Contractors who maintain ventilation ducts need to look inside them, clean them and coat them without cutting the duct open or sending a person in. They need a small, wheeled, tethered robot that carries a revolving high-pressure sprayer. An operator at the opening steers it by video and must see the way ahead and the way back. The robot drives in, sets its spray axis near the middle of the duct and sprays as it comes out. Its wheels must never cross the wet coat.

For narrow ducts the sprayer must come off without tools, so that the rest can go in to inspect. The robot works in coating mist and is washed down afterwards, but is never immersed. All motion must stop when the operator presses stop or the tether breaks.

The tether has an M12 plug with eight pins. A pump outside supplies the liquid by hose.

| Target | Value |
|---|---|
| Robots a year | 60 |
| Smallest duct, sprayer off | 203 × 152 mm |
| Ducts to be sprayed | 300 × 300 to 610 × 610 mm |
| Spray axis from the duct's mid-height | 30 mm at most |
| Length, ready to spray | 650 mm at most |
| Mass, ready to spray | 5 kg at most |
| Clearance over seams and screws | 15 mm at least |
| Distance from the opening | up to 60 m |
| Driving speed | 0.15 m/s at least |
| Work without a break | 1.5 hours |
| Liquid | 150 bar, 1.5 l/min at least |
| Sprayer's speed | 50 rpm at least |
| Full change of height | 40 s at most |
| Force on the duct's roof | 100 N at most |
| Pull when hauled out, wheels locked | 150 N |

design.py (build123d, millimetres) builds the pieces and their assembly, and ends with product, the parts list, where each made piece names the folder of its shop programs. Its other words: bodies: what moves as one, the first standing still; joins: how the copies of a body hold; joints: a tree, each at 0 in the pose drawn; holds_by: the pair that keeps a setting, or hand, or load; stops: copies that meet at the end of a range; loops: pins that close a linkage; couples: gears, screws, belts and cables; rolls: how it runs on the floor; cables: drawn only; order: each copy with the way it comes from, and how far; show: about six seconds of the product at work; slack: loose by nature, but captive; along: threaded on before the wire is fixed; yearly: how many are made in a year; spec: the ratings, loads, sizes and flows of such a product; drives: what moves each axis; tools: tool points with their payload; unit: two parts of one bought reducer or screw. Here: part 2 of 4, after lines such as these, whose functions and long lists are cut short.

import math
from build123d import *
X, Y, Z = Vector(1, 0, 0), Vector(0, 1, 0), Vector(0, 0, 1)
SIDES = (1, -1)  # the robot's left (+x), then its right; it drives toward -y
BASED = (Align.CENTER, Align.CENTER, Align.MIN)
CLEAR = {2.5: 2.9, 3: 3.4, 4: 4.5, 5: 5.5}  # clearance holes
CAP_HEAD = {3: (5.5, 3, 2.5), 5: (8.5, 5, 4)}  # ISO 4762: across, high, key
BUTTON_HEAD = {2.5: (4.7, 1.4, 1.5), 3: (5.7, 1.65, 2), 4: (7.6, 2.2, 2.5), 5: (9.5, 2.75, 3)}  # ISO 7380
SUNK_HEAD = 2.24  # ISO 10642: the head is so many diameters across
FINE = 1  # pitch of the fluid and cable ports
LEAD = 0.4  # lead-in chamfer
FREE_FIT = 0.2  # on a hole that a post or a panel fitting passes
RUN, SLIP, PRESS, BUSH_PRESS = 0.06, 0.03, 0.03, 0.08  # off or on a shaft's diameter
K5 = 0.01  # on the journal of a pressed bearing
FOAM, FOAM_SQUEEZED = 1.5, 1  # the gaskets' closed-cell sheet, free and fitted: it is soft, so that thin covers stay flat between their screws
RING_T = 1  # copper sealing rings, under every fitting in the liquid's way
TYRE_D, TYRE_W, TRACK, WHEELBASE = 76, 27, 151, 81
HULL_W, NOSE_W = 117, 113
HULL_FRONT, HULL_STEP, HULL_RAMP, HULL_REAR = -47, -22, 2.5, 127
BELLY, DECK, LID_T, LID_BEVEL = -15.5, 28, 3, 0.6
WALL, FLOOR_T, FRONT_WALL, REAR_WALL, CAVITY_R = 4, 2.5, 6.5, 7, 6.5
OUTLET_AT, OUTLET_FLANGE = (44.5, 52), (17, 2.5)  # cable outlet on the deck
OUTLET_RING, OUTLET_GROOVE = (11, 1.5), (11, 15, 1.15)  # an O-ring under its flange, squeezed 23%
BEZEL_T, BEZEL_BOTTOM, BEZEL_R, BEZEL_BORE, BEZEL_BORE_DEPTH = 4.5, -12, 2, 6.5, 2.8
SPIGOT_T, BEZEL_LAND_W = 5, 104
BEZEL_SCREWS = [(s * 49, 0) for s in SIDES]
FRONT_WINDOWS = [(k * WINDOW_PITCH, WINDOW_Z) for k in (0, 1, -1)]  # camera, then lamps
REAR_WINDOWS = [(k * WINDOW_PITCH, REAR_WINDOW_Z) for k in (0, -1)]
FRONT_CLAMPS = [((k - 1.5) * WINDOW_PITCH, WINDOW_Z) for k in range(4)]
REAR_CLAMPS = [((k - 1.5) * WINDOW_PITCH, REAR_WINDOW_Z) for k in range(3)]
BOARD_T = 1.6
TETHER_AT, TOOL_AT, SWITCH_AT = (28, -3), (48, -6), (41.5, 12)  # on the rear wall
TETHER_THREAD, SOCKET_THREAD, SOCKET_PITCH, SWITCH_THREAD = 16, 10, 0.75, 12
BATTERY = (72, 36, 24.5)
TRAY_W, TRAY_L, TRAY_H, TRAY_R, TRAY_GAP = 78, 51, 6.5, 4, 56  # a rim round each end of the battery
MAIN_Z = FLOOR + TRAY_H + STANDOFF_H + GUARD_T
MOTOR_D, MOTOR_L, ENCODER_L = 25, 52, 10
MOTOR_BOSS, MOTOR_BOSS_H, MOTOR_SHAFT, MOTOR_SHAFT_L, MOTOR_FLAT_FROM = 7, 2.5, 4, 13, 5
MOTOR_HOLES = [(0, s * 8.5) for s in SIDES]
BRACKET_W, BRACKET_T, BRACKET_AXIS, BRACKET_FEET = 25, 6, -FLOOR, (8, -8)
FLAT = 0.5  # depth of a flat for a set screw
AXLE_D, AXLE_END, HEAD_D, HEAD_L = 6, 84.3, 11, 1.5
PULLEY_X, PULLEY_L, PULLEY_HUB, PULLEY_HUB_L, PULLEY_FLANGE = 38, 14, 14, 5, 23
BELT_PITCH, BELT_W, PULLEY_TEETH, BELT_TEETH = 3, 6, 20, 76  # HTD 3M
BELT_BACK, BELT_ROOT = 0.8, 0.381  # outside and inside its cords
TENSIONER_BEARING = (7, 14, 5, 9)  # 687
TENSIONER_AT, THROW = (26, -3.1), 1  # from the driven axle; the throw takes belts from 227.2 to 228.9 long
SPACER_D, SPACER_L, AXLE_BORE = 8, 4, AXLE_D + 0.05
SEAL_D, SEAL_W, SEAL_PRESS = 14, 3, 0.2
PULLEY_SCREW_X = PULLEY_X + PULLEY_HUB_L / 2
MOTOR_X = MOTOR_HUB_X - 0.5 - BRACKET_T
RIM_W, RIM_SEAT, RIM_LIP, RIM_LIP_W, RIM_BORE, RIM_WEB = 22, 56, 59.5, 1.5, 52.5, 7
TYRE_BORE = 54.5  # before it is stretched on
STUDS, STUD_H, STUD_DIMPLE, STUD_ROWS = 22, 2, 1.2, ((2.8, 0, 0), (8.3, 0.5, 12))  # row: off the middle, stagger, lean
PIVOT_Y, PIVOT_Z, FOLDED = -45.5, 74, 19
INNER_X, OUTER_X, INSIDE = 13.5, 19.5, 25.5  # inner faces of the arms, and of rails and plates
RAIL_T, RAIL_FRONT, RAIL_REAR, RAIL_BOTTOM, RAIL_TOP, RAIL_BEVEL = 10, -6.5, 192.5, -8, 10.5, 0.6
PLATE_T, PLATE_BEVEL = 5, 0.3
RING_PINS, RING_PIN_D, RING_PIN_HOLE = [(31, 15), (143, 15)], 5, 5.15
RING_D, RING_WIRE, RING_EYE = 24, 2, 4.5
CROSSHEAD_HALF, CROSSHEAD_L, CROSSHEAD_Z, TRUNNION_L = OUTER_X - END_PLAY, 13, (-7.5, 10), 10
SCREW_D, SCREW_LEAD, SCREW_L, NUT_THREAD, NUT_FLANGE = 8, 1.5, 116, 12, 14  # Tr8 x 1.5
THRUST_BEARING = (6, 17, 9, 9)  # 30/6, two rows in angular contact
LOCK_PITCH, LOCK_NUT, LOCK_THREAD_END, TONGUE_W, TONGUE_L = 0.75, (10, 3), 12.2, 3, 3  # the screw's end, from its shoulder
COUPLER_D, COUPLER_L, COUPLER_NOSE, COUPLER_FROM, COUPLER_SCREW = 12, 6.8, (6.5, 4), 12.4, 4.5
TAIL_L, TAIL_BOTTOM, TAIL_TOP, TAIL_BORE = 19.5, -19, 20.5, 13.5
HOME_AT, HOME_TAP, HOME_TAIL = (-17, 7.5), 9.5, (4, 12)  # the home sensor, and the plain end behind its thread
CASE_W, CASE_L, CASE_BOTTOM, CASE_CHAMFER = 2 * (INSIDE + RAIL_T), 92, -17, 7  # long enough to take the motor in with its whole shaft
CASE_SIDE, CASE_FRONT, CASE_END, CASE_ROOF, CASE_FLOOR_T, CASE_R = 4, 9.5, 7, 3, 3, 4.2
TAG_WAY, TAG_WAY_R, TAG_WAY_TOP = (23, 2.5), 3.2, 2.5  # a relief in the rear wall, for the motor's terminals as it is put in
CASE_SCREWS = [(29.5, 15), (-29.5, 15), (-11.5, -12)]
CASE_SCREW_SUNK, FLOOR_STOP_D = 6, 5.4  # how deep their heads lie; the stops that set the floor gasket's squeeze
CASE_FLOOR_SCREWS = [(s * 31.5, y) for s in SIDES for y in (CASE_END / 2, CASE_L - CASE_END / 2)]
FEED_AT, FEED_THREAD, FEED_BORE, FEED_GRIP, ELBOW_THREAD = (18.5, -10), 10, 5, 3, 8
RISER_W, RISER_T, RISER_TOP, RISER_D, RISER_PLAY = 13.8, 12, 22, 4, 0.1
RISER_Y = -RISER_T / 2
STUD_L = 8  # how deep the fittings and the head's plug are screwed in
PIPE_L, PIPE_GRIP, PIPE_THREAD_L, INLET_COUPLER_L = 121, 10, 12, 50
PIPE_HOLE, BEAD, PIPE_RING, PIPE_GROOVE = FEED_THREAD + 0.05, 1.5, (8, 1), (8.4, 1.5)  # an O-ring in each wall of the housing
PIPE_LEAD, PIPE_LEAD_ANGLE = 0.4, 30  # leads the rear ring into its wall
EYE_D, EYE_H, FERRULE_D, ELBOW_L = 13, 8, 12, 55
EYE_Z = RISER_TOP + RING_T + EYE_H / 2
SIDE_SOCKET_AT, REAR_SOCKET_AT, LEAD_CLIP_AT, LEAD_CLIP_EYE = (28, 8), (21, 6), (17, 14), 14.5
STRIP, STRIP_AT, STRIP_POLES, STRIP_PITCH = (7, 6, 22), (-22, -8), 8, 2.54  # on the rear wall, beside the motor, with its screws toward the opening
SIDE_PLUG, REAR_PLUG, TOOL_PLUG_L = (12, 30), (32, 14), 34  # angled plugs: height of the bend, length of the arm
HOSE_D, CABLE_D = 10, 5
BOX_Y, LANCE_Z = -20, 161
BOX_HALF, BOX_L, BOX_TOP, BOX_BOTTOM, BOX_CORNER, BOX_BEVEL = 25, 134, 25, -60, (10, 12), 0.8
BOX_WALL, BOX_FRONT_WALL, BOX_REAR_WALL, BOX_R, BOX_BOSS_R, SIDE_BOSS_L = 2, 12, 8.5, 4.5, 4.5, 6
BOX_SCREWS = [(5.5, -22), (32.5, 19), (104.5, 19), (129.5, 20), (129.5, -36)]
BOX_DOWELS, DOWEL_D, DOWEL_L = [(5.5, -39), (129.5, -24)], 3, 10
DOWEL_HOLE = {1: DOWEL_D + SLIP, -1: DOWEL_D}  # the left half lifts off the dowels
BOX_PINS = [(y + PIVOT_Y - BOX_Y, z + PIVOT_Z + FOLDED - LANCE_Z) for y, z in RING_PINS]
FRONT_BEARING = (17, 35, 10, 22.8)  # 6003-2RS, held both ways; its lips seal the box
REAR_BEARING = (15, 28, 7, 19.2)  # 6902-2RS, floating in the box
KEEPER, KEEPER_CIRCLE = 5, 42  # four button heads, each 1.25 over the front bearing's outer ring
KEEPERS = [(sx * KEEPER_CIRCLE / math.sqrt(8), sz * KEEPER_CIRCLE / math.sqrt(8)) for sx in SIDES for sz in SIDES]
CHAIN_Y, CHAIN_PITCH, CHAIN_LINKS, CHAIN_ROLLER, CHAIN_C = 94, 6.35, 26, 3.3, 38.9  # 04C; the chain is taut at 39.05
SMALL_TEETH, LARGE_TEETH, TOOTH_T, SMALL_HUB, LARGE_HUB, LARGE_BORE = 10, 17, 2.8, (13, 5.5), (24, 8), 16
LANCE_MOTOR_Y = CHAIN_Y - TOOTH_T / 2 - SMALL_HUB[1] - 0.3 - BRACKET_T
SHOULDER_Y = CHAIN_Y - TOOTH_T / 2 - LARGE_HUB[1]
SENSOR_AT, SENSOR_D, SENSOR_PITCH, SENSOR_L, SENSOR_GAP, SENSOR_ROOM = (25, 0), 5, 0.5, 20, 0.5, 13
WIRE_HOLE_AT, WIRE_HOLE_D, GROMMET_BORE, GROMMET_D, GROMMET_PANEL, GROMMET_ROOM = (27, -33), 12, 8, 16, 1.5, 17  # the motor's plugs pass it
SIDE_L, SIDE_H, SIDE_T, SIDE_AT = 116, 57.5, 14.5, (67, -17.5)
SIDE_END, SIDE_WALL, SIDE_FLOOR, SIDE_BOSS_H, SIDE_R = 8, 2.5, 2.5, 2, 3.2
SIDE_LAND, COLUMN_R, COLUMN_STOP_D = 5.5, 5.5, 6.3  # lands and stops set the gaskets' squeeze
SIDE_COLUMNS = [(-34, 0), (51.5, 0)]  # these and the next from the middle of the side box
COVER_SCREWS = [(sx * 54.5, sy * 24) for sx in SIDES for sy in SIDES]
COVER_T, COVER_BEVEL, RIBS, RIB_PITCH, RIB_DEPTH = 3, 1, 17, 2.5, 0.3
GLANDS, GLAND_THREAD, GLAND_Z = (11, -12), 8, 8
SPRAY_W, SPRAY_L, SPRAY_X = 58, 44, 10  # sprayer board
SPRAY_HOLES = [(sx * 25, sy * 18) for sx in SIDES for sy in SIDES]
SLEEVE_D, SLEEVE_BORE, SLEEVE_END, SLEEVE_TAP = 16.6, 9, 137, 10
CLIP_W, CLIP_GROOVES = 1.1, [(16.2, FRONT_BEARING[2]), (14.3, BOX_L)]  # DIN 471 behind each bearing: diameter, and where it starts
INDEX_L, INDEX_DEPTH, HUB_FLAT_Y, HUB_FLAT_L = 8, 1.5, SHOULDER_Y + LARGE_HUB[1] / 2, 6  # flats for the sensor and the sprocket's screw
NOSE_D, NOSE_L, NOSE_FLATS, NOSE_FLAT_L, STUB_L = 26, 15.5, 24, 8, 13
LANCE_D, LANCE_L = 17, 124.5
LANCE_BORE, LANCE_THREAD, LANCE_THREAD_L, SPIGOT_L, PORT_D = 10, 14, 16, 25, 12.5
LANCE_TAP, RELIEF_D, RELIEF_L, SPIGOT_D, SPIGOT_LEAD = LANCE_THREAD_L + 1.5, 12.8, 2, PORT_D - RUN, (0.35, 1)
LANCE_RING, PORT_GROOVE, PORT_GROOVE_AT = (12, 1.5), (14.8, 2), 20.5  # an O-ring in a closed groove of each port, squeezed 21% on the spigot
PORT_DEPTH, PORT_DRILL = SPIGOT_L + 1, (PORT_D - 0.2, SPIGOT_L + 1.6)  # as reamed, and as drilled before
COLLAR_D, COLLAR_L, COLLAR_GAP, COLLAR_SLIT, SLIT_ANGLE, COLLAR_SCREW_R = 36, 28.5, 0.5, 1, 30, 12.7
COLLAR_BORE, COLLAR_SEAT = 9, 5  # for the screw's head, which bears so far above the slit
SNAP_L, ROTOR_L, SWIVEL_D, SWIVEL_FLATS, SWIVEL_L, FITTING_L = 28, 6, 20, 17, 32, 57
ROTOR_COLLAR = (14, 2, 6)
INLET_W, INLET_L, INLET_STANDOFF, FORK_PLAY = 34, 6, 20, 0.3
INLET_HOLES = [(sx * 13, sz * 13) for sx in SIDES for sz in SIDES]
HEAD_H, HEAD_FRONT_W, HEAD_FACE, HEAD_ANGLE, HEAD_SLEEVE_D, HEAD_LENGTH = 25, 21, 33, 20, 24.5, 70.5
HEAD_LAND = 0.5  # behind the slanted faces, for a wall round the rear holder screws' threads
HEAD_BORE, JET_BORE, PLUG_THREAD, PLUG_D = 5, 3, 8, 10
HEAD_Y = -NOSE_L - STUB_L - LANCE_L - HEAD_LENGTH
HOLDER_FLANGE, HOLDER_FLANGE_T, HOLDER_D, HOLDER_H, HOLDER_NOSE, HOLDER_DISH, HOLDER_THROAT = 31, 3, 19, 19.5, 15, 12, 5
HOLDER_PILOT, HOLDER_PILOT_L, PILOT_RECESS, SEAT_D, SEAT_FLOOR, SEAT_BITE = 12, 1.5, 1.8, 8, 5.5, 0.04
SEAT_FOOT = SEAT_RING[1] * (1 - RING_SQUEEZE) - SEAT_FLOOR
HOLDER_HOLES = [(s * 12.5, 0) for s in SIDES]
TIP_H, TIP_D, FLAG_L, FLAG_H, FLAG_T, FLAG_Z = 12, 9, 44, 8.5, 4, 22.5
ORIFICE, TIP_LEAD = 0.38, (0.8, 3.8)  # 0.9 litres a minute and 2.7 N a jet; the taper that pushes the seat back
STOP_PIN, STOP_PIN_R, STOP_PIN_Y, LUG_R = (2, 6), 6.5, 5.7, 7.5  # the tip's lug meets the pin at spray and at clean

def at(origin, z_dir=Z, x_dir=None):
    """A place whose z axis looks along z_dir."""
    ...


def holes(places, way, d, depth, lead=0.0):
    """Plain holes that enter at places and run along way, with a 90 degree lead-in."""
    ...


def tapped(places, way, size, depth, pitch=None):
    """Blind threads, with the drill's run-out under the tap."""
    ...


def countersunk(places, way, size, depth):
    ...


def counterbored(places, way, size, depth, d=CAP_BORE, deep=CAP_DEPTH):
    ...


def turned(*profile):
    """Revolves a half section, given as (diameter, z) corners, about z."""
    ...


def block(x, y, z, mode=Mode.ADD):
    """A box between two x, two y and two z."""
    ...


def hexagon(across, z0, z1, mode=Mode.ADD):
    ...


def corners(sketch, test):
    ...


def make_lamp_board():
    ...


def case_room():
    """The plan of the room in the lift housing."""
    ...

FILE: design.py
def make_lift_housing():
    with BuildPart() as case:
        block((-CASE_W / 2, CASE_W / 2), (0, CASE_L), (CASE_BOTTOM, TAIL_TOP))
        chamfer(case.edges().filter_by(Axis.X).group_by(Axis.Y)[-1].sort_by(Axis.Z)[-1], CASE_CHAMFER)
        extrude(Pos(Z=CASE_BOTTOM) * case_room(), TAIL_TOP - CASE_ROOF - CASE_BOTTOM, dir=Z, mode=Mode.SUBTRACT)  # open below
        with BuildSketch(Plane.XY.offset(CASE_BOTTOM)):
            with Locations((0, CASE_L - CASE_END + TAG_WAY[1] - TAG_WAY[0] / 2)):
                RectangleRounded(TAG_WAY[0], TAG_WAY[0], TAG_WAY_R)
        extrude(amount=TAG_WAY_TOP - CASE_BOTTOM, mode=Mode.SUBTRACT)
        tapped([(x, y, CASE_BOTTOM) for x, y in CASE_FLOOR_SCREWS], Z, 3, 8)
        holes([(0, 0, 0)], Y, MOTOR_BOSS, CASE_FRONT)
        counterbored([(x, 0, z) for x, z in MOTOR_HOLES], Y, 3, CASE_FRONT)
        tapped([(x, 0, z) for x, z in CASE_SCREWS[:2]], Y, 3, 7.5)
        holes([(CASE_SCREWS[2][0], 0, CASE_SCREWS[2][1])], Y, 3, CASE_FRONT)
        holes([(FEED_AT[0], 0, FEED_AT[1])], Y, PIPE_HOLE, CASE_L, BEAD)  # the countersink leaves room for the weld
        with Locations(at((FEED_AT[0], CASE_L - CASE_END, FEED_AT[1]), Y)):
            Cone(PIPE_HOLE / 2 + PIPE_LEAD, PIPE_HOLE / 2, PIPE_LEAD / math.tan(math.radians(PIPE_LEAD_ANGLE)), align=BASED, mode=Mode.SUBTRACT)
        holes([(HOME_AT[0], 0, HOME_AT[1])], Y, SENSOR_D - SENSOR_PITCH, CASE_FRONT)
        holes([(REAR_SOCKET_AT[0], CASE_L, REAR_SOCKET_AT[1])], -Y, SOCKET_THREAD + FREE_FIT, CASE_END)
        holes([(CASE_W / 2, *SIDE_SOCKET_AT)], -X, SOCKET_THREAD + FREE_FIT, CASE_SIDE)
        countersunk([(CASE_W / 2, *LEAD_CLIP_AT)], -X, 3, CASE_SIDE)
        countersunk([(STRIP_AT[0], CASE_L, STRIP_AT[1])], -Y, 3, CASE_END)
    return case.part


def make_housing_floor():
    with BuildPart() as floor:
        block((-CASE_W / 2, CASE_W / 2), (0, CASE_L), (0, CASE_FLOOR_T - FOAM_SQUEEZED))
        with Locations(*CASE_FLOOR_SCREWS):
            Cylinder(FLOOR_STOP_D / 2, CASE_FLOOR_T, align=BASED)
        countersunk([(x, y, 0) for x, y in CASE_FLOOR_SCREWS], Z, 3, CASE_FLOOR_T)
    return floor.part


def make_floor_gasket():
    """Its corners are notched round the floor's stops."""
    (x, y), radius = CASE_FLOOR_SCREWS[0], (FLOOR_STOP_D + FREE_FIT) / 2
    with BuildPart() as gasket:
        with BuildSketch():
            with Locations((0, CASE_L / 2)):
                Rectangle(CASE_W, CASE_L)
                with GridLocations(CASE_W, CASE_L, 2, 2):
                    RectangleRounded(CASE_W - 2 * (x - radius), 2 * (y + radius), radius, mode=Mode.SUBTRACT)
            add(case_room(), mode=Mode.SUBTRACT)
        extrude(amount=FOAM)
    return gasket.part


# ---------------------------------------------------------------- sprayer

def box_room():
    """The room in the sprayer's box seen from the side, with bosses for screws and the rear pin."""
    front, rear, top, bottom = BOX_FRONT_WALL, BOX_L - BOX_REAR_WALL, BOX_TOP - BOX_WALL, BOX_BOTTOM + BOX_WALL
    pin_y, pin_z = BOX_PINS[1][0] - BOX_BOSS_R - 1, BOX_PINS[1][1] + BOX_BOSS_R + 4.5
    outline, bosses = [(front, top), (front, bottom), (pin_y, bottom), (pin_y, pin_z), (rear, pin_z), (rear, top)], []
    for y, z in BOX_SCREWS[2:0:-1]:
        bosses += [(y + 4, z - 4), (y - 4, z - 4)]
        outline += [(y + 4, top), *bosses[-2:], (y - 4, top)]
    with BuildSketch() as side:
        Polygon(*outline, align=None)
        fillet(corners(side, lambda y, z: (y, z) in outline and (y, z) not in bosses + [(pin_y, pin_z)]), BOX_R)
        fillet(corners(side, lambda y, z: (y, z) in bosses + [(pin_y, pin_z)]), 3)
    return side.sketch


def box_half(side):
    """What both halves share; they meet at x = 0."""
    with BuildSketch(Plane.YZ) as profile:
        Polygon((0, BOX_BOTTOM), (BOX_L - BOX_CORNER[0], BOX_BOTTOM), (BOX_L, BOX_BOTTOM + BOX_CORNER[1]), (BOX_L, BOX_TOP), (0, BOX_TOP), align=None)
    with BuildPart() as half:
        extrude(profile.sketch, BOX_HALF, dir=side * X)
        chamfer(half.edges().filter_by(Axis.Z).group_by(Axis.Y)[0], BOX_BEVEL)
        extrude(Plane.YZ * box_room(), BOX_HALF - BOX_WALL, dir=side * X, mode=Mode.SUBTRACT)
        holes([(0, 0, 0)], Y, FRONT_BEARING[1] - 4, BOX_FRONT_WALL)  # both seats are bored from the front, with the halves dowelled and screwed together
        holes([(0, 0, 0)], Y, *FRONT_BEARING[1:3], LEAD)
        holes([(0, BOX_L, 0)], -Y, REAR_BEARING[1], BOX_REAR_WALL, LEAD)
        tapped([(x, 0, z) for x, z in KEEPERS if x * side > 0], Y, KEEPER, 9.2)
        tapped([(x, BOX_L, z) for x, z in INLET_HOLES if x * side > 0], -Y, 3, 5.8)
        holes([(side * BOX_HALF, y, z) for y, z in BOX_PINS], -side * X, RING_PIN_HOLE, BOX_HALF, 0.3)
        holes([(0, y, z) for y, z in BOX_DOWELS], side * X, DOWEL_HOLE[side], DOWEL_L / 2 + (side > 0), 0.3)
    return half.part


def on_side_box(places):
    return [(SIDE_AT[0] + y, SIDE_AT[1] + z) for y, z in places]


def make_left_box_half():
    front, rear = on_side_box(SIDE_COLUMNS)
    with BuildPart() as half:
        add(box_half(1))
        with BuildSketch(Plane.YZ.offset(BOX_HALF - BOX_WALL)) as bosses:  # for the side box's screws and the sensor
            with Locations(front, SENSOR_AT):
                Circle(BOX_BOSS_R)
            with BuildSketch(mode=Mode.PRIVATE) as tie:
                with Locations(((rear[0] + BOX_L - BOX_REAR_WALL) / 2, rear[1])):
                    Rectangle(BOX_L - BOX_REAR_WALL - rear[0], 2 * BOX_BOSS_R)
                with Locations(rear):
                    Circle(BOX_BOSS_R)
                with Locations((BOX_L - BOX_REAR_WALL + 1, rear[1])):
                    Rectangle(2, 5 * BOX_BOSS_R)
                fillet(corners(tie, lambda y, z: y == BOX_L - BOX_REAR_WALL and abs(z - rear[1]) < BOX_BOSS_R + 0.1), BOX_R)
            add(tie.sketch)
        extrude(amount=-SIDE_BOSS_L)
        holes([(BOX_HALF, *p) for p in (front, rear)], -X, 4, BOX_WALL + SIDE_BOSS_L)
        holes([(BOX_HALF, *SENSOR_AT)], -X, SENSOR_D, BOX_WALL + SIDE_BOSS_L)
        holes([(BOX_HALF, *WIRE_HOLE_AT)], -X, WIRE_HOLE_D, BOX_WALL)
        holes([(BOX_HALF, *WIRE_HOLE_AT)], -X, GROMMET_ROOM, BOX_WALL - GROMMET_PANEL)
        counterbored([(BOX_HALF, y, z) for y, z in BOX_SCREWS], -X, 3, BOX_HALF)
    return half.part


def make_right_box_half():
    y, z = LANCE_MOTOR_Y + BRACKET_T / 2, -CHAIN_C
    with BuildPart() as half:
        add(box_half(-1))
        with BuildSketch(Plane.YZ.offset(-BRACKET_AXIS)):  # pad for the motor's bracket
            with Locations((y, z)):
                RectangleRounded(10, BRACKET_W, 3)
        extrude(amount=BRACKET_AXIS + BOX_WALL - BOX_HALF)
        counterbored([(-BOX_HALF, y, z + foot) for foot in BRACKET_FEET], X, 3, BOX_HALF - BRACKET_AXIS, deep=5.5)
        tapped([(0, y, z) for y, z in BOX_SCREWS], -X, 3, 9)
    return half.part


def side_plan(length, height, radius):
    """A plan in the side box that goes round both its columns."""
    with BuildSketch() as plan:
        Rectangle(length, height)
        with Locations(*SIDE_COLUMNS):
            Circle(radius, mode=Mode.SUBTRACT)
        fillet(corners(plan, lambda x, y: abs(x - length / 2) < 0.01 and abs(y) < radius + 0.1), SIDE_R)
    return plan.sketch


def side_room():
    with BuildSketch() as room:
        add(side_plan(SIDE_L - 2 * SIDE_END, SIDE_H - 2 * SIDE_WALL, COLUMN_R))
        fillet(corners(room, lambda x, y: abs(y) > SIDE_H / 3), SIDE_R)
    return room.sketch


def make_side_box():
    """Its back lies on z = 0; x runs to the rear and y is up."""
    bosses = [(SPRAY_X + x, y) for x, y in SPRAY_HOLES]
    with BuildPart() as box:
        Box(SIDE_L, SIDE_H, SIDE_T, align=BASED)
        for z in (0, SIDE_T - FOAM_SQUEEZED):
            extrude(Pos(Z=z) * side_plan(SIDE_L - 2 * SIDE_LAND, SIDE_H, COLUMN_STOP_D / 2), FOAM_SQUEEZED, dir=Z, mode=Mode.SUBTRACT)
        extrude(Pos(Z=SIDE_FLOOR) * side_room(), SIDE_T, dir=Z, mode=Mode.SUBTRACT)
        with Locations(*[(x, y, SIDE_FLOOR) for x, y in bosses]):
            Cylinder(3, SIDE_BOSS_H, align=BASED)
        holes([(x, y, 0) for x, y in bosses], Z, 2.5, SIDE_FLOOR + SIDE_BOSS_H)
        holes([(x, y, 0) for x, y in SIDE_COLUMNS], Z, CLEAR[4], SIDE_T)
        tapped([(x, y, SIDE_T) for x, y in COVER_SCREWS], -Z, 2.5, 6)
        for (y, z), d in ((SENSOR_AT, SENSOR_ROOM), (WIRE_HOLE_AT, GROMMET_ROOM)):
            holes([(y - SIDE_AT[0], z - SIDE_AT[1], 0)], Z, d, SIDE_FLOOR)
        holes([(SIDE_L / 2, y, GLAND_Z) for y in GLANDS], -X, GLAND_THREAD, SIDE_END + 1)
    return box.part


def make_side_gasket():
    """A web ties the ring round the front column to the frame."""
    front = SIDE_COLUMNS[0][0]
    with BuildPart() as gasket:
        with BuildSketch():
            add(side_plan(SIDE_L - 2 * SIDE_LAND - FREE_FIT, SIDE_H, (COLUMN_STOP_D + FREE_FIT) / 2))
            add(side_room(), mode=Mode.SUBTRACT)
        extrude(amount=FOAM)
        block((SIDE_END - SIDE_L / 2, front - COLUMN_R + 1), (-SIDE_WALL / 2, SIDE_WALL / 2), (0, FOAM))
    return gasket.part


def make_side_cover():
    with BuildPart() as cover:
        Box(SIDE_L, SIDE_H, COVER_T, align=BASED)
        chamfer(cover.edges().filter_by(Axis.Y).group_by(Axis.Z)[-1], COVER_BEVEL)
        with BuildSketch(Plane.YZ):  # the grooves between the ribs
            with Locations((0, COVER_T)), GridLocations(RIB_PITCH, 0, RIBS, 1):
                Rectangle(RIB_DEPTH * math.sqrt(2), RIB_DEPTH * math.sqrt(2), rotation=45)
        extrude(amount=SIDE_L / 2, both=True, mode=Mode.SUBTRACT)
        countersunk([(x, y, COVER_T) for x, y in SIDE_COLUMNS], -Z, 4, COVER_T)
        holes([(x, y, 0) for x, y in COVER_SCREWS], Z, CLEAR[2.5], COVER_T)
    return cover.part


def lance_port(place, way):
    """Takes an end of the lance: a thread, then a reamed pilot with the O-ring's groove."""
    tapped([place], way, LANCE_THREAD, LANCE_TAP, FINE)
    holes([place], way, PORT_D, PORT_DEPTH)
    holes([place], way, *PORT_DRILL)
    holes([Vector(place) + PORT_GROOVE_AT * way], way, *PORT_GROOVE)


def make_sleeve():
    """z runs to the rear from the face of the front bearing; the flats look along y. Each seat is smaller than the one before it."""
    front, hub, rear, stub, journal = FRONT_BEARING[0] + K5, LARGE_BORE - SLIP, REAR_BEARING[0] + K5, -NOSE_L - STUB_L, FRONT_BEARING[2] + 2.5
    with BuildPart() as sleeve:
        turned((SLEEVE_BORE, stub), (LANCE_D - SLIP, stub), (LANCE_D - SLIP, -NOSE_L), (NOSE_D - 1, -NOSE_L), (NOSE_D, 0.5 - NOSE_L), (NOSE_D, -1), (21, -1), (21, 0),
               (front, 0), (front, journal), (SLEEVE_D, journal + 1), (SLEEVE_D, SHOULDER_Y), (hub, SHOULDER_Y), (hub, BOX_L - REAR_BEARING[2]),
               (rear, BOX_L - REAR_BEARING[2]), (rear, SLEEVE_END - LEAD), (rear - 2 * LEAD, SLEEVE_END), (SLEEVE_BORE, SLEEVE_END))
        for groove, start in CLIP_GROOVES:
            add(Pos(Z=start) * make_washer(groove, NOSE_D, CLIP_W), mode=Mode.SUBTRACT)
        lance_port((0, 0, stub), Z)
        holes([(0, 0, SLEEVE_END)], -Z, FEED_THREAD, SLEEVE_TAP)
        for side in SIDES:  # for a spanner
            block((-NOSE_D, NOSE_D), (side * NOSE_FLATS / 2, side * NOSE_D), (-NOSE_L, NOSE_FLAT_L - NOSE_L), Mode.SUBTRACT)
        block((-SLEEVE_D, SLEEVE_D), (SLEEVE_D / 2 - INDEX_DEPTH, SLEEVE_D), (SENSOR_AT[0] - INDEX_L / 2, SENSOR_AT[0] + INDEX_L / 2), Mode.SUBTRACT)
        block((-SLEEVE_D, SLEEVE_D), (LARGE_BORE / 2 - FLAT, SLEEVE_D), (HUB_FLAT_Y - HUB_FLAT_L / 2, HUB_FLAT_Y + HUB_FLAT_L / 2), Mode.SUBTRACT)
    return sleeve.part


def make_lance():
    end, thread_end, tip = [LANCE_L / 2 + length for length in (0, LANCE_THREAD_L, SPIGOT_L)]
    half = [(LANCE_D - SLIP, end), (RELIEF_D, end), (RELIEF_D, end + RELIEF_L), (LANCE_THREAD, end + RELIEF_L), (LANCE_THREAD, thread_end - 0.8),
            (SPIGOT_D, thread_end), (SPIGOT_D, tip - SPIGOT_LEAD[1]), (SPIGOT_D - 2 * SPIGOT_LEAD[0], tip), (LANCE_BORE, tip)]
    with BuildPart() as lance:
        turned(*[(d, -z) for d, z in half[::-1]], *half)
    return lance.part


def make_collar():
    """z runs forward from its rear face; the slit lies along x and the screw comes from +y."""
    with BuildPart() as collar:
        turned((LANCE_D + 1, 0), (COLLAR_D - 2, 0), (COLLAR_D, 1), (COLLAR_D, COLLAR_L - 4), (COLLAR_D - 5, COLLAR_L), (LANCE_D + 2, COLLAR_L), (LANCE_D, COLLAR_L - 1), (LANCE_D, 0.5))
        block((0, COLLAR_D), (-COLLAR_SLIT / 2, COLLAR_SLIT / 2), (0, COLLAR_L), Mode.SUBTRACT)
        screw = Vector(COLLAR_SCREW_R, 0, COLLAR_L / 2)
        holes([screw + COLLAR_SEAT * Y], Y, COLLAR_BORE, COLLAR_D / 2)
        holes([screw], Y, CLEAR[5], COLLAR_SEAT)
        holes([screw], -Y, 5, COLLAR_D / 2)
    return collar.part


def head_faces():
    """The middle of each slanted face of the head: z looks out and y along the tip's stem."""
    s, c = math.sin(math.radians(HEAD_ANGLE)), math.cos(math.radians(HEAD_ANGLE))
    left = at((HEAD_FRONT_W / 2 + HEAD_FACE / 2 * s, HEAD_FACE / 2 * c, 0), (c, -s, 0), (s, c, 0))
    return [left, Rot(0, 180, 0) * left]

def make_head():
    """The origin is the middle of its front; y runs to the rear."""
    wedge, wide = HEAD_FACE * math.cos(math.radians(HEAD_ANGLE)), HEAD_FRONT_W / 2 + HEAD_FACE * math.sin(math.radians(HEAD_ANGLE))
    with BuildPart() as head:
        with BuildSketch():
            Polygon((HEAD_FRONT_W / 2, 0), (wide, wedge), (wide, wedge + HEAD_LAND), (-wide, wedge + HEAD_LAND), (-wide, wedge), (-HEAD_FRONT_W / 2, 0), align=None)
        extrude(amount=HEAD_H / 2, both=True)
        with Locations(at((0, wedge, 0), Y)):
            Cylinder(HEAD_SLEEVE_D / 2, HEAD_LENGTH - wedge, align=BASED)
        chamfer(head.edges().group_by(Axis.Y)[-1], 1)
        lance_port((0, HEAD_LENGTH, 0), -Y)
        holes([(0, 0, 0)], Y, HEAD_BORE, HEAD_LENGTH)
        tapped([(0, 0, 0)], Y, PLUG_THREAD, STUD_L + 1.5, FINE)
        holes([(0, 0, 0)], Y, PLUG_THREAD, 2, (PLUG_D - PLUG_THREAD) / 2)
        for face in map(Plane, head_faces()):
            holes([face.origin], -face.z_dir, HOLDER_PILOT, PILOT_RECESS, 0.3)  # only the holder's flange bears
            holes([face.origin - PILOT_RECESS * face.z_dir], -face.z_dir, SEAT_D, SEAT_FLOOR - PILOT_RECESS, 0.3)  # the seat's O-ring lies in this one bore
            holes([face.origin], -face.z_dir, JET_BORE, abs(face.origin.X / face.z_dir.X))
            tapped([face.from_local_coords(p) for p in HOLDER_HOLES], -face.z_dir, 3, 5.8)
    return head.part


def make_tip_holder():
    """Its flange lies on the head at z = 0; the tip goes through along y."""
    pilot, dish = HOLDER_PILOT - RUN, HOLDER_H - (HOLDER_DISH - HOLDER_THROAT) / 2
    with BuildPart() as holder:
        turned((SEAT_D, -HOLDER_PILOT_L), (pilot - 0.6, -HOLDER_PILOT_L), (pilot, 0.3 - HOLDER_PILOT_L), (pilot, 0), (HOLDER_FLANGE, 0), (HOLDER_FLANGE, HOLDER_FLANGE_T),
               (HOLDER_D, HOLDER_FLANGE_T), (HOLDER_D, HOLDER_H - 2), (HOLDER_NOSE, HOLDER_H), (HOLDER_DISH, HOLDER_H), (HOLDER_THROAT, dish), (HOLDER_THROAT, TIP_H), (SEAT_D, TIP_H))
        for side in SIDES:
            block((-HOLDER_FLANGE, HOLDER_FLANGE), (side * HEAD_H / 2, side * HOLDER_FLANGE), (0, HOLDER_FLANGE_T), Mode.SUBTRACT)
        holes([(0, HOLDER_D, TIP_H)], -Y, TIP_D, 2 * HOLDER_D)
        holes([(0, STOP_PIN_Y, TIP_H - STOP_PIN_R)], Y, STOP_PIN[0], STOP_PIN[1])
        holes([(x, y, 0) for x, y in HOLDER_HOLES], Z, CLEAR[3], HOLDER_FLANGE_T)
    return holder.part


def make_inlet_block():
    """A fork round the flats of the swivel's body: it keeps it from turning, and lets it float with the spindle. z runs to the rear and y is up."""
    with BuildPart() as inlet:
        with BuildSketch():
            RectangleRounded(INLET_W, INLET_W, 2)
            with Locations((0, INLET_W / 2)):
                RectangleRounded(SWIVEL_FLATS + 2 * FORK_PLAY, INLET_W + SWIVEL_D + 2, 6.5, mode=Mode.SUBTRACT)
        extrude(amount=INLET_L)
        holes([(x, y, 0) for x, y in INLET_HOLES], Z, CLEAR[3], INLET_L)
    return inlet.part


# ---------------------------------------------------------------- bought parts

def make_cap_screw(size, length):
    across, high, key = CAP_HEAD[size]
    with BuildPart() as screw:
        turned((0, -length), (0.77 * size, -length), (size, 0.12 * size - length), (size, 0), (across, 0), (across, 0.9 * high), (across - 0.2 * high, high), (0, high))
        hexagon(key, 0.45 * high, high, Mode.SUBTRACT)
    return screw.part


def make_button_screw(size, length):
    across, high, key = BUTTON_HEAD[size]
    with BuildPart() as screw:
        with BuildSketch(Plane.XZ):
            with BuildLine():
                Polyline((0.25 * across, high), (0, high), (0, -length), (0.38 * size, -length), (size / 2, 0.12 * size - length), (size / 2, 0), (across / 2, 0), (across / 2, 0.15 * high))
                RadiusArc((0.25 * across, high), (across / 2, 0.15 * high), 0.55 * across)
            make_face()
        revolve(axis=Axis.Z)
        hexagon(key, 0.35 * high, high, Mode.SUBTRACT)
    return screw.part


def make_sunk_screw(size, length):
    across = SUNK_HEAD * size
    with BuildPart() as screw:
        turned((0, -length), (0.8 * size, -length), (size, 0.1 * size - length), (size, (size - across) / 2), (across, 0), (0, 0))
        hexagon(size / 2 + 0.5, -0.44 * size, 0, Mode.SUBTRACT)
    return screw.part


def make_set_screw(size, length):
    with BuildPart() as screw:
        turned((0, -length), (0.77 * size, -length), (size, 0.12 * size - length), (size, 0), (0, 0))
        hexagon(size / 2, -0.39 * size, 0, Mode.SUBTRACT)
    return screw.part


def make_washer(bore, outside, thick):
    with BuildPart() as washer:
        turned((bore, 0), (outside, 0), (outside, thick), (bore, thick))
    return washer.part


def make_dowel(d, length):
    with BuildPart() as dowel:
        turned((0, 0), (0.8 * d, 0), (d, 0.1 * d), (d, length - 0.1 * d), (0.8 * d, length), (0, length))
    return dowel.part


def make_spring_pin(d, length):
    with BuildPart() as pin:
        turned((0.6 * d, 0), (0.8 * d, 0), (d, 0.45), (d, length - 0.45), (0.8 * d, length), (0.6 * d, length))
        block((-0.12, 0.12), (0, d), (0, length), Mode.SUBTRACT)
    return pin.part


def make_inner_ring(bearing):
    return make_washer(bearing[0], bearing[3], bearing[2])


def make_outer_ring(bearing):
    _, outside, width, inner = bearing
    with BuildPart() as ring:
        turned((inner + 0.1, 0.3), (outside - 2.4, 0.3), (outside - 2.4, 0), (outside, 0), (outside, width), (outside - 2.4, width), (outside - 2.4, width - 0.3), (inner + 0.1, width - 0.3))
    return ring.part


def make_o_ring(bore, cord):
    with BuildPart() as ring:
        Torus((bore + cord) / 2, cord / 2)
    return ring.part


def make_lip_seal():
    with BuildPart() as seal:
        turned((SEAL_D + SEAL_PRESS, 0), (SEAL_D + SEAL_PRESS, SEAL_W), (SPACER_D + 1, SEAL_W), (SPACER_D, 1.2), (SPACER_D, 0.8), (SPACER_D + 1.6, 0.6),
               (SPACER_D + 2.6, 2), (SEAL_D - 1.6, 2), (SEAL_D - 1.6, 0))
    return seal.part


def make_clip(groove, outside, thick, gap):
    with BuildPart() as clip:
        turned((groove, 0), (outside, 0), (outside, thick), (groove, thick))
        block((0, outside), (-gap / 2, gap / 2), (0, thick), Mode.SUBTRACT)
    return clip.part


def make_standoff(length):
    with BuildPart() as standoff:
        hexagon(5.5, 0, length)
        turned((0, -5), (3, -5), (3, 0), (0, 0))
        holes([(0, 0, length)], -Z, 3, 8)
    return standoff.part


def make_tyre():
    crown, lip, side = TYRE_D / 2 - STUD_H, RIM_W / 2 - RIM_LIP_W, TYRE_W / 2
    with BuildPart() as tyre:
        with BuildSketch(Plane.XZ.rotated((0, 0, 90 / STUDS))):
            with BuildLine():
                for hand in SIDES:
                    bead, shoulder = (RIM_LIP / 2, hand * RIM_W / 2), (crown - 1.1, hand * (side - 2.5))
                    Polyline((TYRE_BORE / 2, hand * lip), (RIM_LIP / 2, hand * lip), bead)
                    ThreePointArc(bead, (crown - 4, hand * (side - 0.6)), shoulder)
                    Polyline(shoulder, (crown, hand * 5.6), (crown, hand * 0.3), (crown + 0.3, 0))  # tread, and the mould's seam
                Line((TYRE_BORE / 2, lip), (TYRE_BORE / 2, -lip))
            make_face()
        revolve(axis=Axis.Z)
        for hand in SIDES:
            for z, stagger, lean in STUD_ROWS:
                stud = Location((crown - 1 - lean / 25, 0, hand * z), (0, 90 - hand * lean, 0))
                with Locations(*[Rot(Z=(k + stagger + (hand < 0) / 2) * 360 / STUDS - 90) * stud for k in range(STUDS)]):
                    Cone(2.2, 1.2, STUD_H + 1, align=BASED)
                    with Locations((0, 0, STUD_H + 1)):
                        Cylinder(STUD_DIMPLE / 2, 1, mode=Mode.SUBTRACT)
    return tyre.part


def make_gear_motor(encoder=0):
    """The face lies on z = 0 and the shaft looks along z."""
    with BuildPart() as motor:
        turned((0, -MOTOR_L - encoder), (MOTOR_D - 2, -MOTOR_L - encoder), (MOTOR_D - 0.6, 1 - MOTOR_L - encoder), (MOTOR_D - 0.6, -23), (MOTOR_D, -23), (MOTOR_D, 0),
               (MOTOR_BOSS - SLIP, 0), (MOTOR_BOSS - SLIP, MOTOR_BOSS_H), (MOTOR_SHAFT + 0.04, MOTOR_BOSS_H), (MOTOR_SHAFT + 0.04, -6), (0, -6))
        holes([(x, y, 0) for x, y in MOTOR_HOLES], -Z, 3, 5)
        with Locations(*[(s * 9, 0, -MOTOR_L - encoder - 1) for s in SIDES]):  # terminals
            Box(0.5, 2.5, 2)
    return motor.part


def make_motor_shaft():
    """Its flat looks along y."""
    d, length = MOTOR_SHAFT - 0.01, MOTOR_SHAFT_L
    with BuildPart() as shaft:
        turned((0, -6), (d, -6), (d, length - 0.3), (d - 0.6, length), (0, length))
        block((-d, d), (MOTOR_SHAFT / 2 - FLAT, d), (MOTOR_FLAT_FROM, length), Mode.SUBTRACT)
    return shaft.part


def make_pulley(inner_flange=True):
    """The driving pulley guides the belt both ways. The idler has no flange on the hub's side, where the belt slides on."""
    tips = PULLEY_TEETH * BELT_PITCH / math.pi - 2 * BELT_ROOT
    with BuildPart() as pulley:
        turned((AXLE_D, 0), (PULLEY_HUB, 0), (PULLEY_HUB, PULLEY_HUB_L), (tips, PULLEY_HUB_L), (tips, PULLEY_L - 1), (PULLEY_FLANGE, PULLEY_L - 1), (PULLEY_FLANGE, PULLEY_L), (AXLE_D, PULLEY_L))
        with BuildSketch(Plane.XY.offset(PULLEY_HUB_L)):
            with PolarLocations(tips / 2, PULLEY_TEETH):
                SlotOverall(2.56, 2)
        extrude(amount=PULLEY_L - PULLEY_HUB_L - 1, mode=Mode.SUBTRACT)
        if inner_flange:
            turned((PULLEY_HUB, PULLEY_HUB_L), (PULLEY_FLANGE, PULLEY_HUB_L), (PULLEY_FLANGE, PULLEY_HUB_L + 1), (PULLEY_HUB, PULLEY_HUB_L + 1))
        holes([(0, PULLEY_HUB / 2, PULLEY_SCREW_X - PULLEY_X)], -Y, 3, PULLEY_HUB / 2)
    return pulley.part


def make_belt():
    """Round pulleys at x = 0 and x = WHEELBASE, with its lower run over the tensioner; its teeth are left off."""
    pulley, roller = PULLEY_TEETH * BELT_PITCH / math.tau, TENSIONER_BEARING[1] / 2 + BELT_BACK
    near, far, middle = Vector(0, 0), Vector(WHEELBASE, 0), Vector(*TENSIONER_AT)
    up, down = [(middle - axis).normalized().rotate(Axis.Z, turn * math.degrees(math.acos((pulley + roller) / (middle - axis).length))) for axis, turn in ((near, -1), (far, 1))]
    with BuildPart() as belt:
        with BuildSketch():
            for grow, mode in ((BELT_BACK, Mode.ADD), (-BELT_ROOT, Mode.SUBTRACT)):
                r, back = pulley + grow, roller - grow
                with BuildLine():
                    Line(far + r * Y, near + r * Y)
                    ThreePointArc(near + r * Y, near - r * X, near + r * up)
                    Line(near + r * up, middle - back * up)
                    ThreePointArc(middle - back * up, middle + back * Y, middle - back * down)
                    Line(middle - back * down, far + r * down)
                    ThreePointArc(far + r * down, far + r * X, far + r * Y)
                make_face(mode=mode)
        extrude(amount=BELT_W / 2, both=True)
    return belt.part


def sprocket_radius(teeth):
    return CHAIN_PITCH / 2 / math.sin(math.pi / teeth)


def make_sprocket(teeth, bore, hub):
    """The teeth are centred on z = 0, the hub lies below, and the set screw comes from y."""
    radius, bottom = sprocket_radius(teeth), -TOOTH_T / 2 - hub[1]
    with BuildPart() as sprocket:
        with BuildSketch():
            Circle(radius + 1.4)
            with PolarLocations(radius, teeth):
                Circle(CHAIN_ROLLER / 2 + 0.05, mode=Mode.SUBTRACT)
                Polygon((-0.6, 1.55), (-0.6, -1.55), (2, -2.9), (2, 2.9), align=None, mode=Mode.SUBTRACT)
        extrude(amount=TOOTH_T / 2, both=True)
        turned((0, bottom), (hub[0], bottom), (hub[0], -TOOTH_T / 2), (0, -TOOTH_T / 2))
        holes([(0, 0, bottom)], Z, bore, hub[1] + TOOTH_T)
        holes([(0, hub[0] / 2, bottom + hub[1] / 2)], -Y, 3, hub[0] / 2)
    return sprocket.part


def make_chain():
    """Round the small sprocket at x = 0 and the large one at x = CHAIN_C: two bands of plates, and the rollers of the free runs."""
    small, large = sprocket_radius(SMALL_TEETH), sprocket_radius(LARGE_TEETH)
    lean = math.asin((large - small) / CHAIN_C)
    out, along = Vector(-math.sin(lean), math.cos(lean)), Vector(math.cos(lean), math.sin(lean))
    with BuildPart() as chain:
        with BuildSketch(Plane.XY.offset(1.55)):
            for grow, mode in ((2.9, Mode.ADD), (-2.9, Mode.SUBTRACT)):
                a, b = out * (small + grow), Vector(CHAIN_C, 0) + out * (large + grow)
                with BuildLine():
                    Line(a, b)
                    ThreePointArc(b, (CHAIN_C + large + grow, 0), (b.X, -b.Y))
                    Line((b.X, -b.Y), (a.X, -a.Y))
                    ThreePointArc((a.X, -a.Y), (-small - grow, 0), a)
                make_face(mode=mode)
        extrude(amount=1.7)
        mirror(about=Plane.XY)
        rollers = [out * small + along * CHAIN_PITCH * k for k in (1.4, 2.4, 3.4, 4.4)]
        with Locations(*[(p.X, s * p.Y) for p in rollers for s in SIDES]):
            Cylinder(CHAIN_ROLLER / 2, 3.1)
    return chain.part


def make_lead_screw():
    """The journal's shoulder lies on z = 0; the lock nut's thread follows, and a tongue for the coupler."""
    d, end = THRUST_BEARING[0], LOCK_THREAD_END + TONGUE_L
    with BuildPart() as screw:
        turned((0, -SCREW_L), (SCREW_D - 2, -SCREW_L), (SCREW_D, 1 - SCREW_L), (SCREW_D, 0), (d, 0), (d, LOCK_THREAD_END), (d - 1, LOCK_THREAD_END), (d - 1, end), (0, end))
        for side in SIDES:
            block((-d, d), (side * TONGUE_W / 2, side * d), (LOCK_THREAD_END, end), Mode.SUBTRACT)
    return screw.part


def make_lock_nut():
    (across, high), bore = LOCK_NUT, THRUST_BEARING[0]
    with BuildPart() as nut:
        turned((bore, 0), (across, 0), (across + 2, 0.8), (across + 2, high - 0.8), (across, high), (bore, high))
        hexagon(across, 0, high, Mode.INTERSECT)
    return nut.part


def make_lead_nut():
    with BuildPart() as nut:
        hexagon(NUT_FLANGE, 0, 2)
        turned((0, -CROSSHEAD_L), (NUT_THREAD, -CROSSHEAD_L), (NUT_THREAD, 0), (0, 0))
        holes([(0, 0, -CROSSHEAD_L)], Z, SCREW_D + 0.1, CROSSHEAD_L + 2)
    return nut.part


def make_battery():
    with BuildPart() as battery:
        with BuildSketch():
            RectangleRounded(*BATTERY[:2], TRAY_R)
        extrude(amount=BATTERY[2])
    return battery.part


def make_camera():
    """It has the lamp board's holes; the lens looks along z."""
    with BuildPart() as camera:
        add(make_lamp_board())
        block((-10, 10), (-10, 10), (-9, 0))
        turned((0, BOARD_T), (22, BOARD_T), (22, 5), (17, 5), (15, 3.7), (12, 3.7), (12, 4.6), (9, 4.6), (7, 3.4), (0, 4.1))
    return camera.part


def make_socket(thread, mate, flange):
    """A front-mounted circular socket; the plug screws in from +z."""
    with BuildPart() as socket:
        turned((0, -13), (mate - 2, -13), (mate - 2, -10), (thread, -10), (thread, 0), (flange, 0), (flange, 3), (mate, 3), (mate, -4), (0, -4))
    return socket.part


def make_angled_plug(bend, reach):
    """A moulded M8 plug; z = 0 is the socket's seat and the cable leaves along x."""
    with BuildPart() as plug:
        turned((0, -3.5), (8, -3.5), (8, 3.2), (12, 3.2), (12, bend - 7.5), (14, bend - 6.8), (14, bend + 4.5), (10, bend + 7), (0, bend + 7))
        with Locations(at((0, 0, bend), X)):
            Cone(6, 5, 0.7 * reach, align=BASED)
            Cone(5, 3.4, reach, align=BASED)
    return plug.part


def make_straight_plug():
    with BuildPart() as plug:
        turned((0, -3.5), (8, -3.5), (8, 3.2), (12, 3.2), (12, 10), (10, 10), (10, 24), (7, TOOL_PLUG_L), (0, TOOL_PLUG_L))
    return plug.part


def make_main_switch():
    with BuildPart() as switch:
        turned((0, -16), (9, -16), (9, -11), (SWITCH_THREAD, -11), (SWITCH_THREAD, 0), (14, 0), (14, 1.5), (9, 1.5), (9, 3), (0, 3))
    return switch.part


def make_cable_outlet():
    """It stands on the deck; the cable leaves along y."""
    with BuildPart() as outlet:
        turned((0, -7), (SOCKET_THREAD, -7), (SOCKET_THREAD, 0), (OUTLET_FLANGE[0], 0), OUTLET_FLANGE, (13, OUTLET_FLANGE[1]), (13, 6), (10, 7.5), (0, 7.5))
        with Locations(at((0, 0, 3.8), Y)):
            Cylinder(3.6, 12, align=BASED)
        add(make_washer(*OUTLET_GROOVE), mode=Mode.SUBTRACT)
    return outlet.part


def make_panel_nut(size, across):
    with BuildPart() as nut:
        hexagon(across, 0, 2.5)
        holes([(0, 0, 0)], Z, size, 2.5)
    return nut.part


def make_grommet():
    """The panel's outer face lies on z = 0."""
    back = -GROMMET_PANEL
    with BuildPart() as grommet:
        turned((GROMMET_BORE, 2), (GROMMET_D - 1.5, 2), (GROMMET_D, 1.2), (GROMMET_D, 0), (WIRE_HOLE_D, 0), (WIRE_HOLE_D, back), (GROMMET_D, back), (GROMMET_D, back - 1.2),
               (GROMMET_D - 1.5, back - 2), (GROMMET_BORE, back - 2))
    return grommet.part


def make_gland():
    with BuildPart() as gland:
        turned((0, -6), (GLAND_THREAD, -6), (GLAND_THREAD, 0), (0, 0))
        hexagon(11, 0, 3)
        turned((0, 3), (10.5, 3), (10.5, 9), (8, 11), (0, 11))
        holes([(0, 0, -6)], Z, CABLE_D, 17)
    return gland.part


def strip_pole(k):
    return STRIP[2] / 2 + (k - (STRIP_POLES - 1) / 2) * STRIP_PITCH


def make_terminal_strip():
    """Its tapped end lies on z = 0, and its screws look along -y."""
    with BuildPart() as strip:
        Box(*STRIP, align=BASED)
        holes([(0, 0, 0)], Z, 3, 6)
        holes([(0, -STRIP[1] / 2, strip_pole(k)) for k in range(STRIP_POLES)], Y, 2, 0.8)
    return strip.part


def make_lead_clip():
    """A post with its tapped end on z = 0, and an eye along x."""
    with BuildPart() as clip:
        Box(5, 6, LEAD_CLIP_EYE + 3, align=BASED)
        holes([(0, 0, 0)], Z, 3, 6)
        holes([(-3, 0, LEAD_CLIP_EYE)], X, 3.5, 6)
    return clip.part


def make_index_sensor():
    with BuildPart() as sensor:
        Cylinder(SENSOR_D / 2, SENSOR_L, align=BASED)
    return sensor.part


def make_home_sensor():
    with BuildPart() as sensor:
        add(make_index_sensor())
        Cylinder(HOME_TAIL[0] / 2, SENSOR_L + HOME_TAIL[1], align=BASED)
    return sensor.part


def make_ring_pin():
    """Its shoulder seats at z = 0; the ball looks along x and the eye runs along x."""
    grip = 2 * (INSIDE + PLATE_T)
    with BuildPart() as pin:
        turned((0, -grip - 6), (3.4, -grip - 6), (RING_PIN_D, -grip - 4.8), (RING_PIN_D, 0), (7, 0), (7, 7), (5.6, 7.7), (0, 7.7))
        with Locations((RING_PIN_D / 2 - 0.55, 0, -grip - 1.1)):
            Sphere(1)
        holes([(-4, 0, RING_EYE)], X, 3, 8)
    return pin.part


def make_pull_ring():
    return make_o_ring(RING_D - 2 * RING_WIRE, RING_WIRE)


def make_inlet_coupler():
    with BuildPart() as coupler:
        hexagon(15, 0, 11)
        turned((0, 11), (15, 11), (15, 16), (17.5, 16), (17.5, 21), (16.5, 21.5), (17.5, 22), (17.5, 27), (16.5, 27.5), (17.5, 28), (17.5, 34),
               (13, 36), (11, 36), (11, INLET_COUPLER_L - 2), (8, INLET_COUPLER_L), (0, INLET_COUPLER_L))
        holes([(0, 0, 0)], Z, FEED_THREAD, PIPE_GRIP + RING_T)
        holes([(0, 0, 0)], Z, FEED_BORE, INLET_COUPLER_L)
    return coupler.part


def make_hose_elbow():
    """A banjo, with the middle of its eye at the origin. The hose is crimped on at the end of y, behind a fixed hexagon, and comes off with the bolt."""
    half = EYE_H / 2
    with BuildPart() as elbow:
        Cylinder(EYE_D / 2, EYE_H)
        with Locations(at((0, 0, 0), Y, X)):
            Cylinder(3.6, ELBOW_L, align=BASED)
            with Locations((0, 0, ELBOW_L - 15)):
                Cylinder(FERRULE_D / 2, 15, align=BASED)
        with BuildSketch(Plane.XZ.offset(23 - ELBOW_L)):
            RegularPolygon(5.5, 6, major_radius=False)
        extrude(amount=-7)
        holes([(0, 0, -half)], Z, ELBOW_THREAD + 0.1, EYE_H)
        holes([(0, 0, -half / 2)], Z, ELBOW_THREAD + 2.5, half)
        holes([(0, 0, 0)], Y, 3.4, ELBOW_L)
    return elbow.part


def make_banjo_bolt():
    """Its head bears at z = 0."""
    eye, length = -RING_T - EYE_H / 2, 2 * RING_T + EYE_H + STUD_L
    with BuildPart() as bolt:
        turned((0, -length), (ELBOW_THREAD, -length), (ELBOW_THREAD, 0), (EYE_D, 0), (EYE_D, 3), (EYE_D - 1, 3.5), (0, 3.5))
        hexagon(5, 0.5, 3.5, Mode.SUBTRACT)
        holes([(0, 0, -length)], Z, RISER_D, length + eye + 2)
        holes([(0, -ELBOW_THREAD, eye)], Y, 3.4, 2 * ELBOW_THREAD)
    return bolt.part


def make_snap_coupling():
    stud = -STUD_L - RING_T
    with BuildPart() as coupling:
        turned((0, stud), (FEED_THREAD, stud), (FEED_THREAD, 0), (12, 0), (12, 8), (17, 8), (17, SNAP_L - 6), (14, SNAP_L - 6), (14, SNAP_L), (0, SNAP_L))
        hexagon(14, 0, 5)
        holes([(0, 0, SNAP_L)], -Z, FEED_THREAD, STUD_L + 1)
        holes([(0, 0, stud)], Z, FEED_BORE, SNAP_L - stud)
    return coupling.part


def make_swivel_rotor():
    stud, (collar, start, end) = -STUD_L - RING_T, ROTOR_COLLAR
    with BuildPart() as rotor:
        turned((0, stud), (FEED_THREAD, stud), (FEED_THREAD, ROTOR_L + start), (collar, ROTOR_L + start), (collar, ROTOR_L + end), (FEED_THREAD, ROTOR_L + end),
               (FEED_THREAD, ROTOR_L + 18), (0, ROTOR_L + 18))
        hexagon(14, 0, ROTOR_L - 1)
        holes([(0, 0, stud)], Z, FEED_BORE, ROTOR_L + 18 - stud)
    return rotor.part


def make_swivel_body():
    """Its flats look along y."""
    port, (collar, start, end) = SWIVEL_L - STUD_L - 1, ROTOR_COLLAR
    with BuildPart() as body:
        turned((FEED_THREAD + 0.04, 0), (SWIVEL_D - 1, 0), (SWIVEL_D, 0.5), (SWIVEL_D, SWIVEL_L - 1), (SWIVEL_D - 2, SWIVEL_L), (FEED_THREAD, SWIVEL_L),
               (FEED_THREAD, port), (FEED_BORE, port), (FEED_BORE, 18.05), (FEED_THREAD + 0.04, 18.05))
        holes([(0, 0, start - 0.02)], Z, collar + 0.04, end - start + 0.04)
        for side in SIDES:
            block((-SWIVEL_D, SWIVEL_D), (side * SWIVEL_FLATS / 2, side * SWIVEL_D), (6, 20), Mode.SUBTRACT)
    return body.part


def make_hose_fitting():
    stud = -STUD_L - RING_T
    with BuildPart() as fitting:
        turned((0, stud), (FEED_THREAD, stud), (FEED_THREAD, 12), (FERRULE_D, 14), (FERRULE_D, FITTING_L), (0, FITTING_L))
        hexagon(14, 0, 6)
        holes([(0, 0, stud)], Z, 4, FITTING_L - stud)
    return fitting.part


def make_head_plug():
    with BuildPart() as plug:
        turned((0, -STUD_L), (PLUG_THREAD, -STUD_L), (PLUG_THREAD, (PLUG_THREAD - PLUG_D) / 2), (PLUG_D, 0), (0, 0))
        hexagon(4, -3, 0, Mode.SUBTRACT)
    return plug.part


def make_tip_seat():
    """In the holder's coordinates: a saddle that the O-ring and the liquid press on the tip's barrel; it is drawn that far into it."""
    with BuildPart() as seat:
        turned((2.5, SEAT_FOOT), (SEAT_D - RUN, SEAT_FOOT), (SEAT_D - RUN, TIP_H - 2.5), (2.5, TIP_H - 2.5))
        holes([(0, TIP_D, TIP_H + SEAT_BITE)], -Y, TIP_D - RUN, 2 * TIP_D)
    return seat.part


def make_spray_tip():
    """z runs up its stem from the orifice, which sprays along x as the flag points."""
    barrel, crown, half, neck = TIP_D - RUN, HOLDER_D / 2 + 0.05, FLAG_L / 2, 2 * STOP_PIN_R - STOP_PIN[0] - 2 * FREE_FIT
    with BuildPart() as tip:
        turned((0, -13.5), (5, -13.5), (6, -13), (6, -crown - 0.75), (5, -crown - 0.75), (5, -crown), (barrel - 2 * TIP_LEAD[0], -crown), (barrel, TIP_LEAD[1] - crown), (barrel, crown),
               (neck, crown), (neck, 13), (15.5, 13), (15.5, 14.2), (11, 14.2), (11, FLAG_Z), (FLAG_T - 0.5, FLAG_Z + FLAG_H - 0.5), (0, FLAG_Z + FLAG_H - 0.5))
        with BuildSketch(Plane.XY.offset(crown)):  # the lug
            Circle(LUG_R)
            with Locations((0, STOP_PIN[0] / 2 - LUG_R)):
                Rectangle(3 * LUG_R, 2 * LUG_R, mode=Mode.SUBTRACT)
        extrude(amount=13 - crown)
        with BuildSketch(Plane.XZ):
            with Locations((0, FLAG_Z + FLAG_H / 2)):
                Polygon((-half, -FLAG_H / 2), (half - 2, -FLAG_H / 2), (half, -2), (half, 2), (half - 2, FLAG_H / 2), (-half, FLAG_H / 2), (5 - half, 0), align=None)
        extrude(amount=FLAG_T / 2, both=True)
        for side in SIDES:
            holes([(x, side * FLAG_T / 2, FLAG_Z + FLAG_H / 2) for x in (13, -13)], -side * Y, 4, 0.6)
        holes([(-TIP_D / 2, 0, 0)], X, 2, TIP_D - 2)
        holes([(TIP_D / 2, 0, 0)], -X, ORIFICE, 3)
    return tip.part


# ---------------------------------------------------------------- places

VEHICLE = Pos(0, 0, TYRE_D / 2)
LIFT = Pos(0, PIVOT_Y, PIVOT_Z)
PLATFORM = LIFT * Pos(0, 0, FOLDED)
TAIL = LIFT * Pos(0, RAIL_REAR, 0)
SPRAYER = Pos(0, BOX_Y, LANCE_Z)
BEZEL = VEHICLE * at((0, HULL_FRONT, 0), -Y, X)
AXLES = [VEHICLE * at((0, y, 0), s * X, s * Y) for s, y in ((1, 0), (-1, WHEELBASE), (1, WHEELBASE), (-1, 0))]  # the two driven ones first
WHEELS, ROLLERS = ["left front", "right rear", "left rear", "right front"], ["left tensioner", "right tensioner"]
WHEEL_MOTORS = [axis * Pos(Z=MOTOR_X) for axis in AXLES[:2]]
WINDOWS = [BEZEL * Pos(x, z, BEZEL_T) for x, z in FRONT_WINDOWS] + [VEHICLE * at((x, HULL_REAR, z), Y, -X) for x, z in REAR_WINDOWS]
BEHIND = [w * Pos(Z=-depth - BOARD_T) for w, depth in zip(WINDOWS, 3 * [BEZEL_T + SPIGOT_T] + 2 * [REAR_WALL])]
CLAMPS = [BEZEL * Pos(x, z, BEZEL_T) for x, z in FRONT_CLAMPS] + [VEHICLE * at((x, HULL_REAR, z), Y) for x, z in REAR_CLAMPS]
SEALED_SCREWS = ([BEZEL * Pos(x, z, BEZEL_T - BEZEL_BORE_DEPTH) for x, z in BEZEL_SCREWS]
                 + [motor * at((x, BELLY, BRACKET_T / 2), -Y) for motor in WHEEL_MOTORS for x in BRACKET_FEET]
                 + [axis * Pos(TENSIONER_AT[0] - THROW, TENSIONER_AT[1], HULL_W / 2) for axis in AXLES[:2]])
TENSIONERS = [axis * at((*TENSIONER_AT, HULL_W / 2 - WALL), -Z, X) for axis in AXLES[:2]]
MAIN = VEHICLE * Pos(0, WHEELBASE / 2, MAIN_Z)
REARWARD = at((0, 0, 0), Y, -X)  # z to the rear, y up
FLIP = Rot(180, 0, 0)
DOWN_Y = Rot(-90, 0, 0)  # a set screw that comes from y
LIFT_MOTOR = TAIL * at((0, CASE_FRONT, 0), -Y, X)
TERMINALS = TAIL * at((STRIP_AT[0], CASE_L - CASE_END, STRIP_AT[1]), -Y, X)
LEAD_SCREW = TAIL * Pos(0, -TAIL_L, 0) * REARWARD
COUPLER = LEAD_SCREW * Pos(Z=COUPLER_FROM)
RETAINER_AT = TAIL * at((0, -TAIL_L, 0), -Y, X)
FEED = TAIL * Pos(FEED_AT[0], 0, FEED_AT[1])
BANJO = TAIL * Pos(FEED_AT[0], RISER_Y, EYE_Z)
SIDE_SOCKET = TAIL * at((CASE_W / 2, *SIDE_SOCKET_AT), X, -Y)
REAR_SOCKET = TAIL * at((REAR_SOCKET_AT[0], CASE_L, REAR_SOCKET_AT[1]), Y, Z)
REAR_PLUG_AT = REAR_SOCKET * Rot(Z=20)
TOOL_SOCKET = VEHICLE * at((TOOL_AT[0], HULL_REAR, TOOL_AT[1]), Y, X)
RING_EYES = [PLATFORM * Pos(INSIDE + PLATE_T + RING_EYE, y, z) for y, z in RING_PINS]
LANCE_MOTOR = SPRAYER * at((0, LANCE_MOTOR_Y, -CHAIN_C), Y, Z)
SPINDLE = SPRAYER * at((0, 0, 0), Y, Z)  # z to the rear, y toward the side box
SIDE_BOX = SPRAYER * at((BOX_HALF, *SIDE_AT), X, Y)
SPRAY_BOARD = SIDE_BOX * Pos(SPRAY_X, 0, SIDE_FLOOR + SIDE_BOSS_H)
GLAND_PLACES = [SIDE_BOX * at((SIDE_L / 2, y, GLAND_Z), X, Y) for y in GLANDS]
INLET = SPRAYER * Pos(0, BOX_L + INLET_STANDOFF, 0) * REARWARD

COLLAR = SPRAYER * at((0, -NOSE_L - COLLAR_GAP, 0), -Y, X) * Rot(Z=SLIT_ANGLE)
HEAD = SPRAYER * Pos(0, HEAD_Y, 0)
HOLDERS = [HEAD * face for face in head_faces()]
TIPS = [holder * at((0, 0, TIP_H), Y, Z) for holder in HOLDERS]
MOTORS = WHEEL_MOTORS + [LANCE_MOTOR, LIFT_MOTOR]
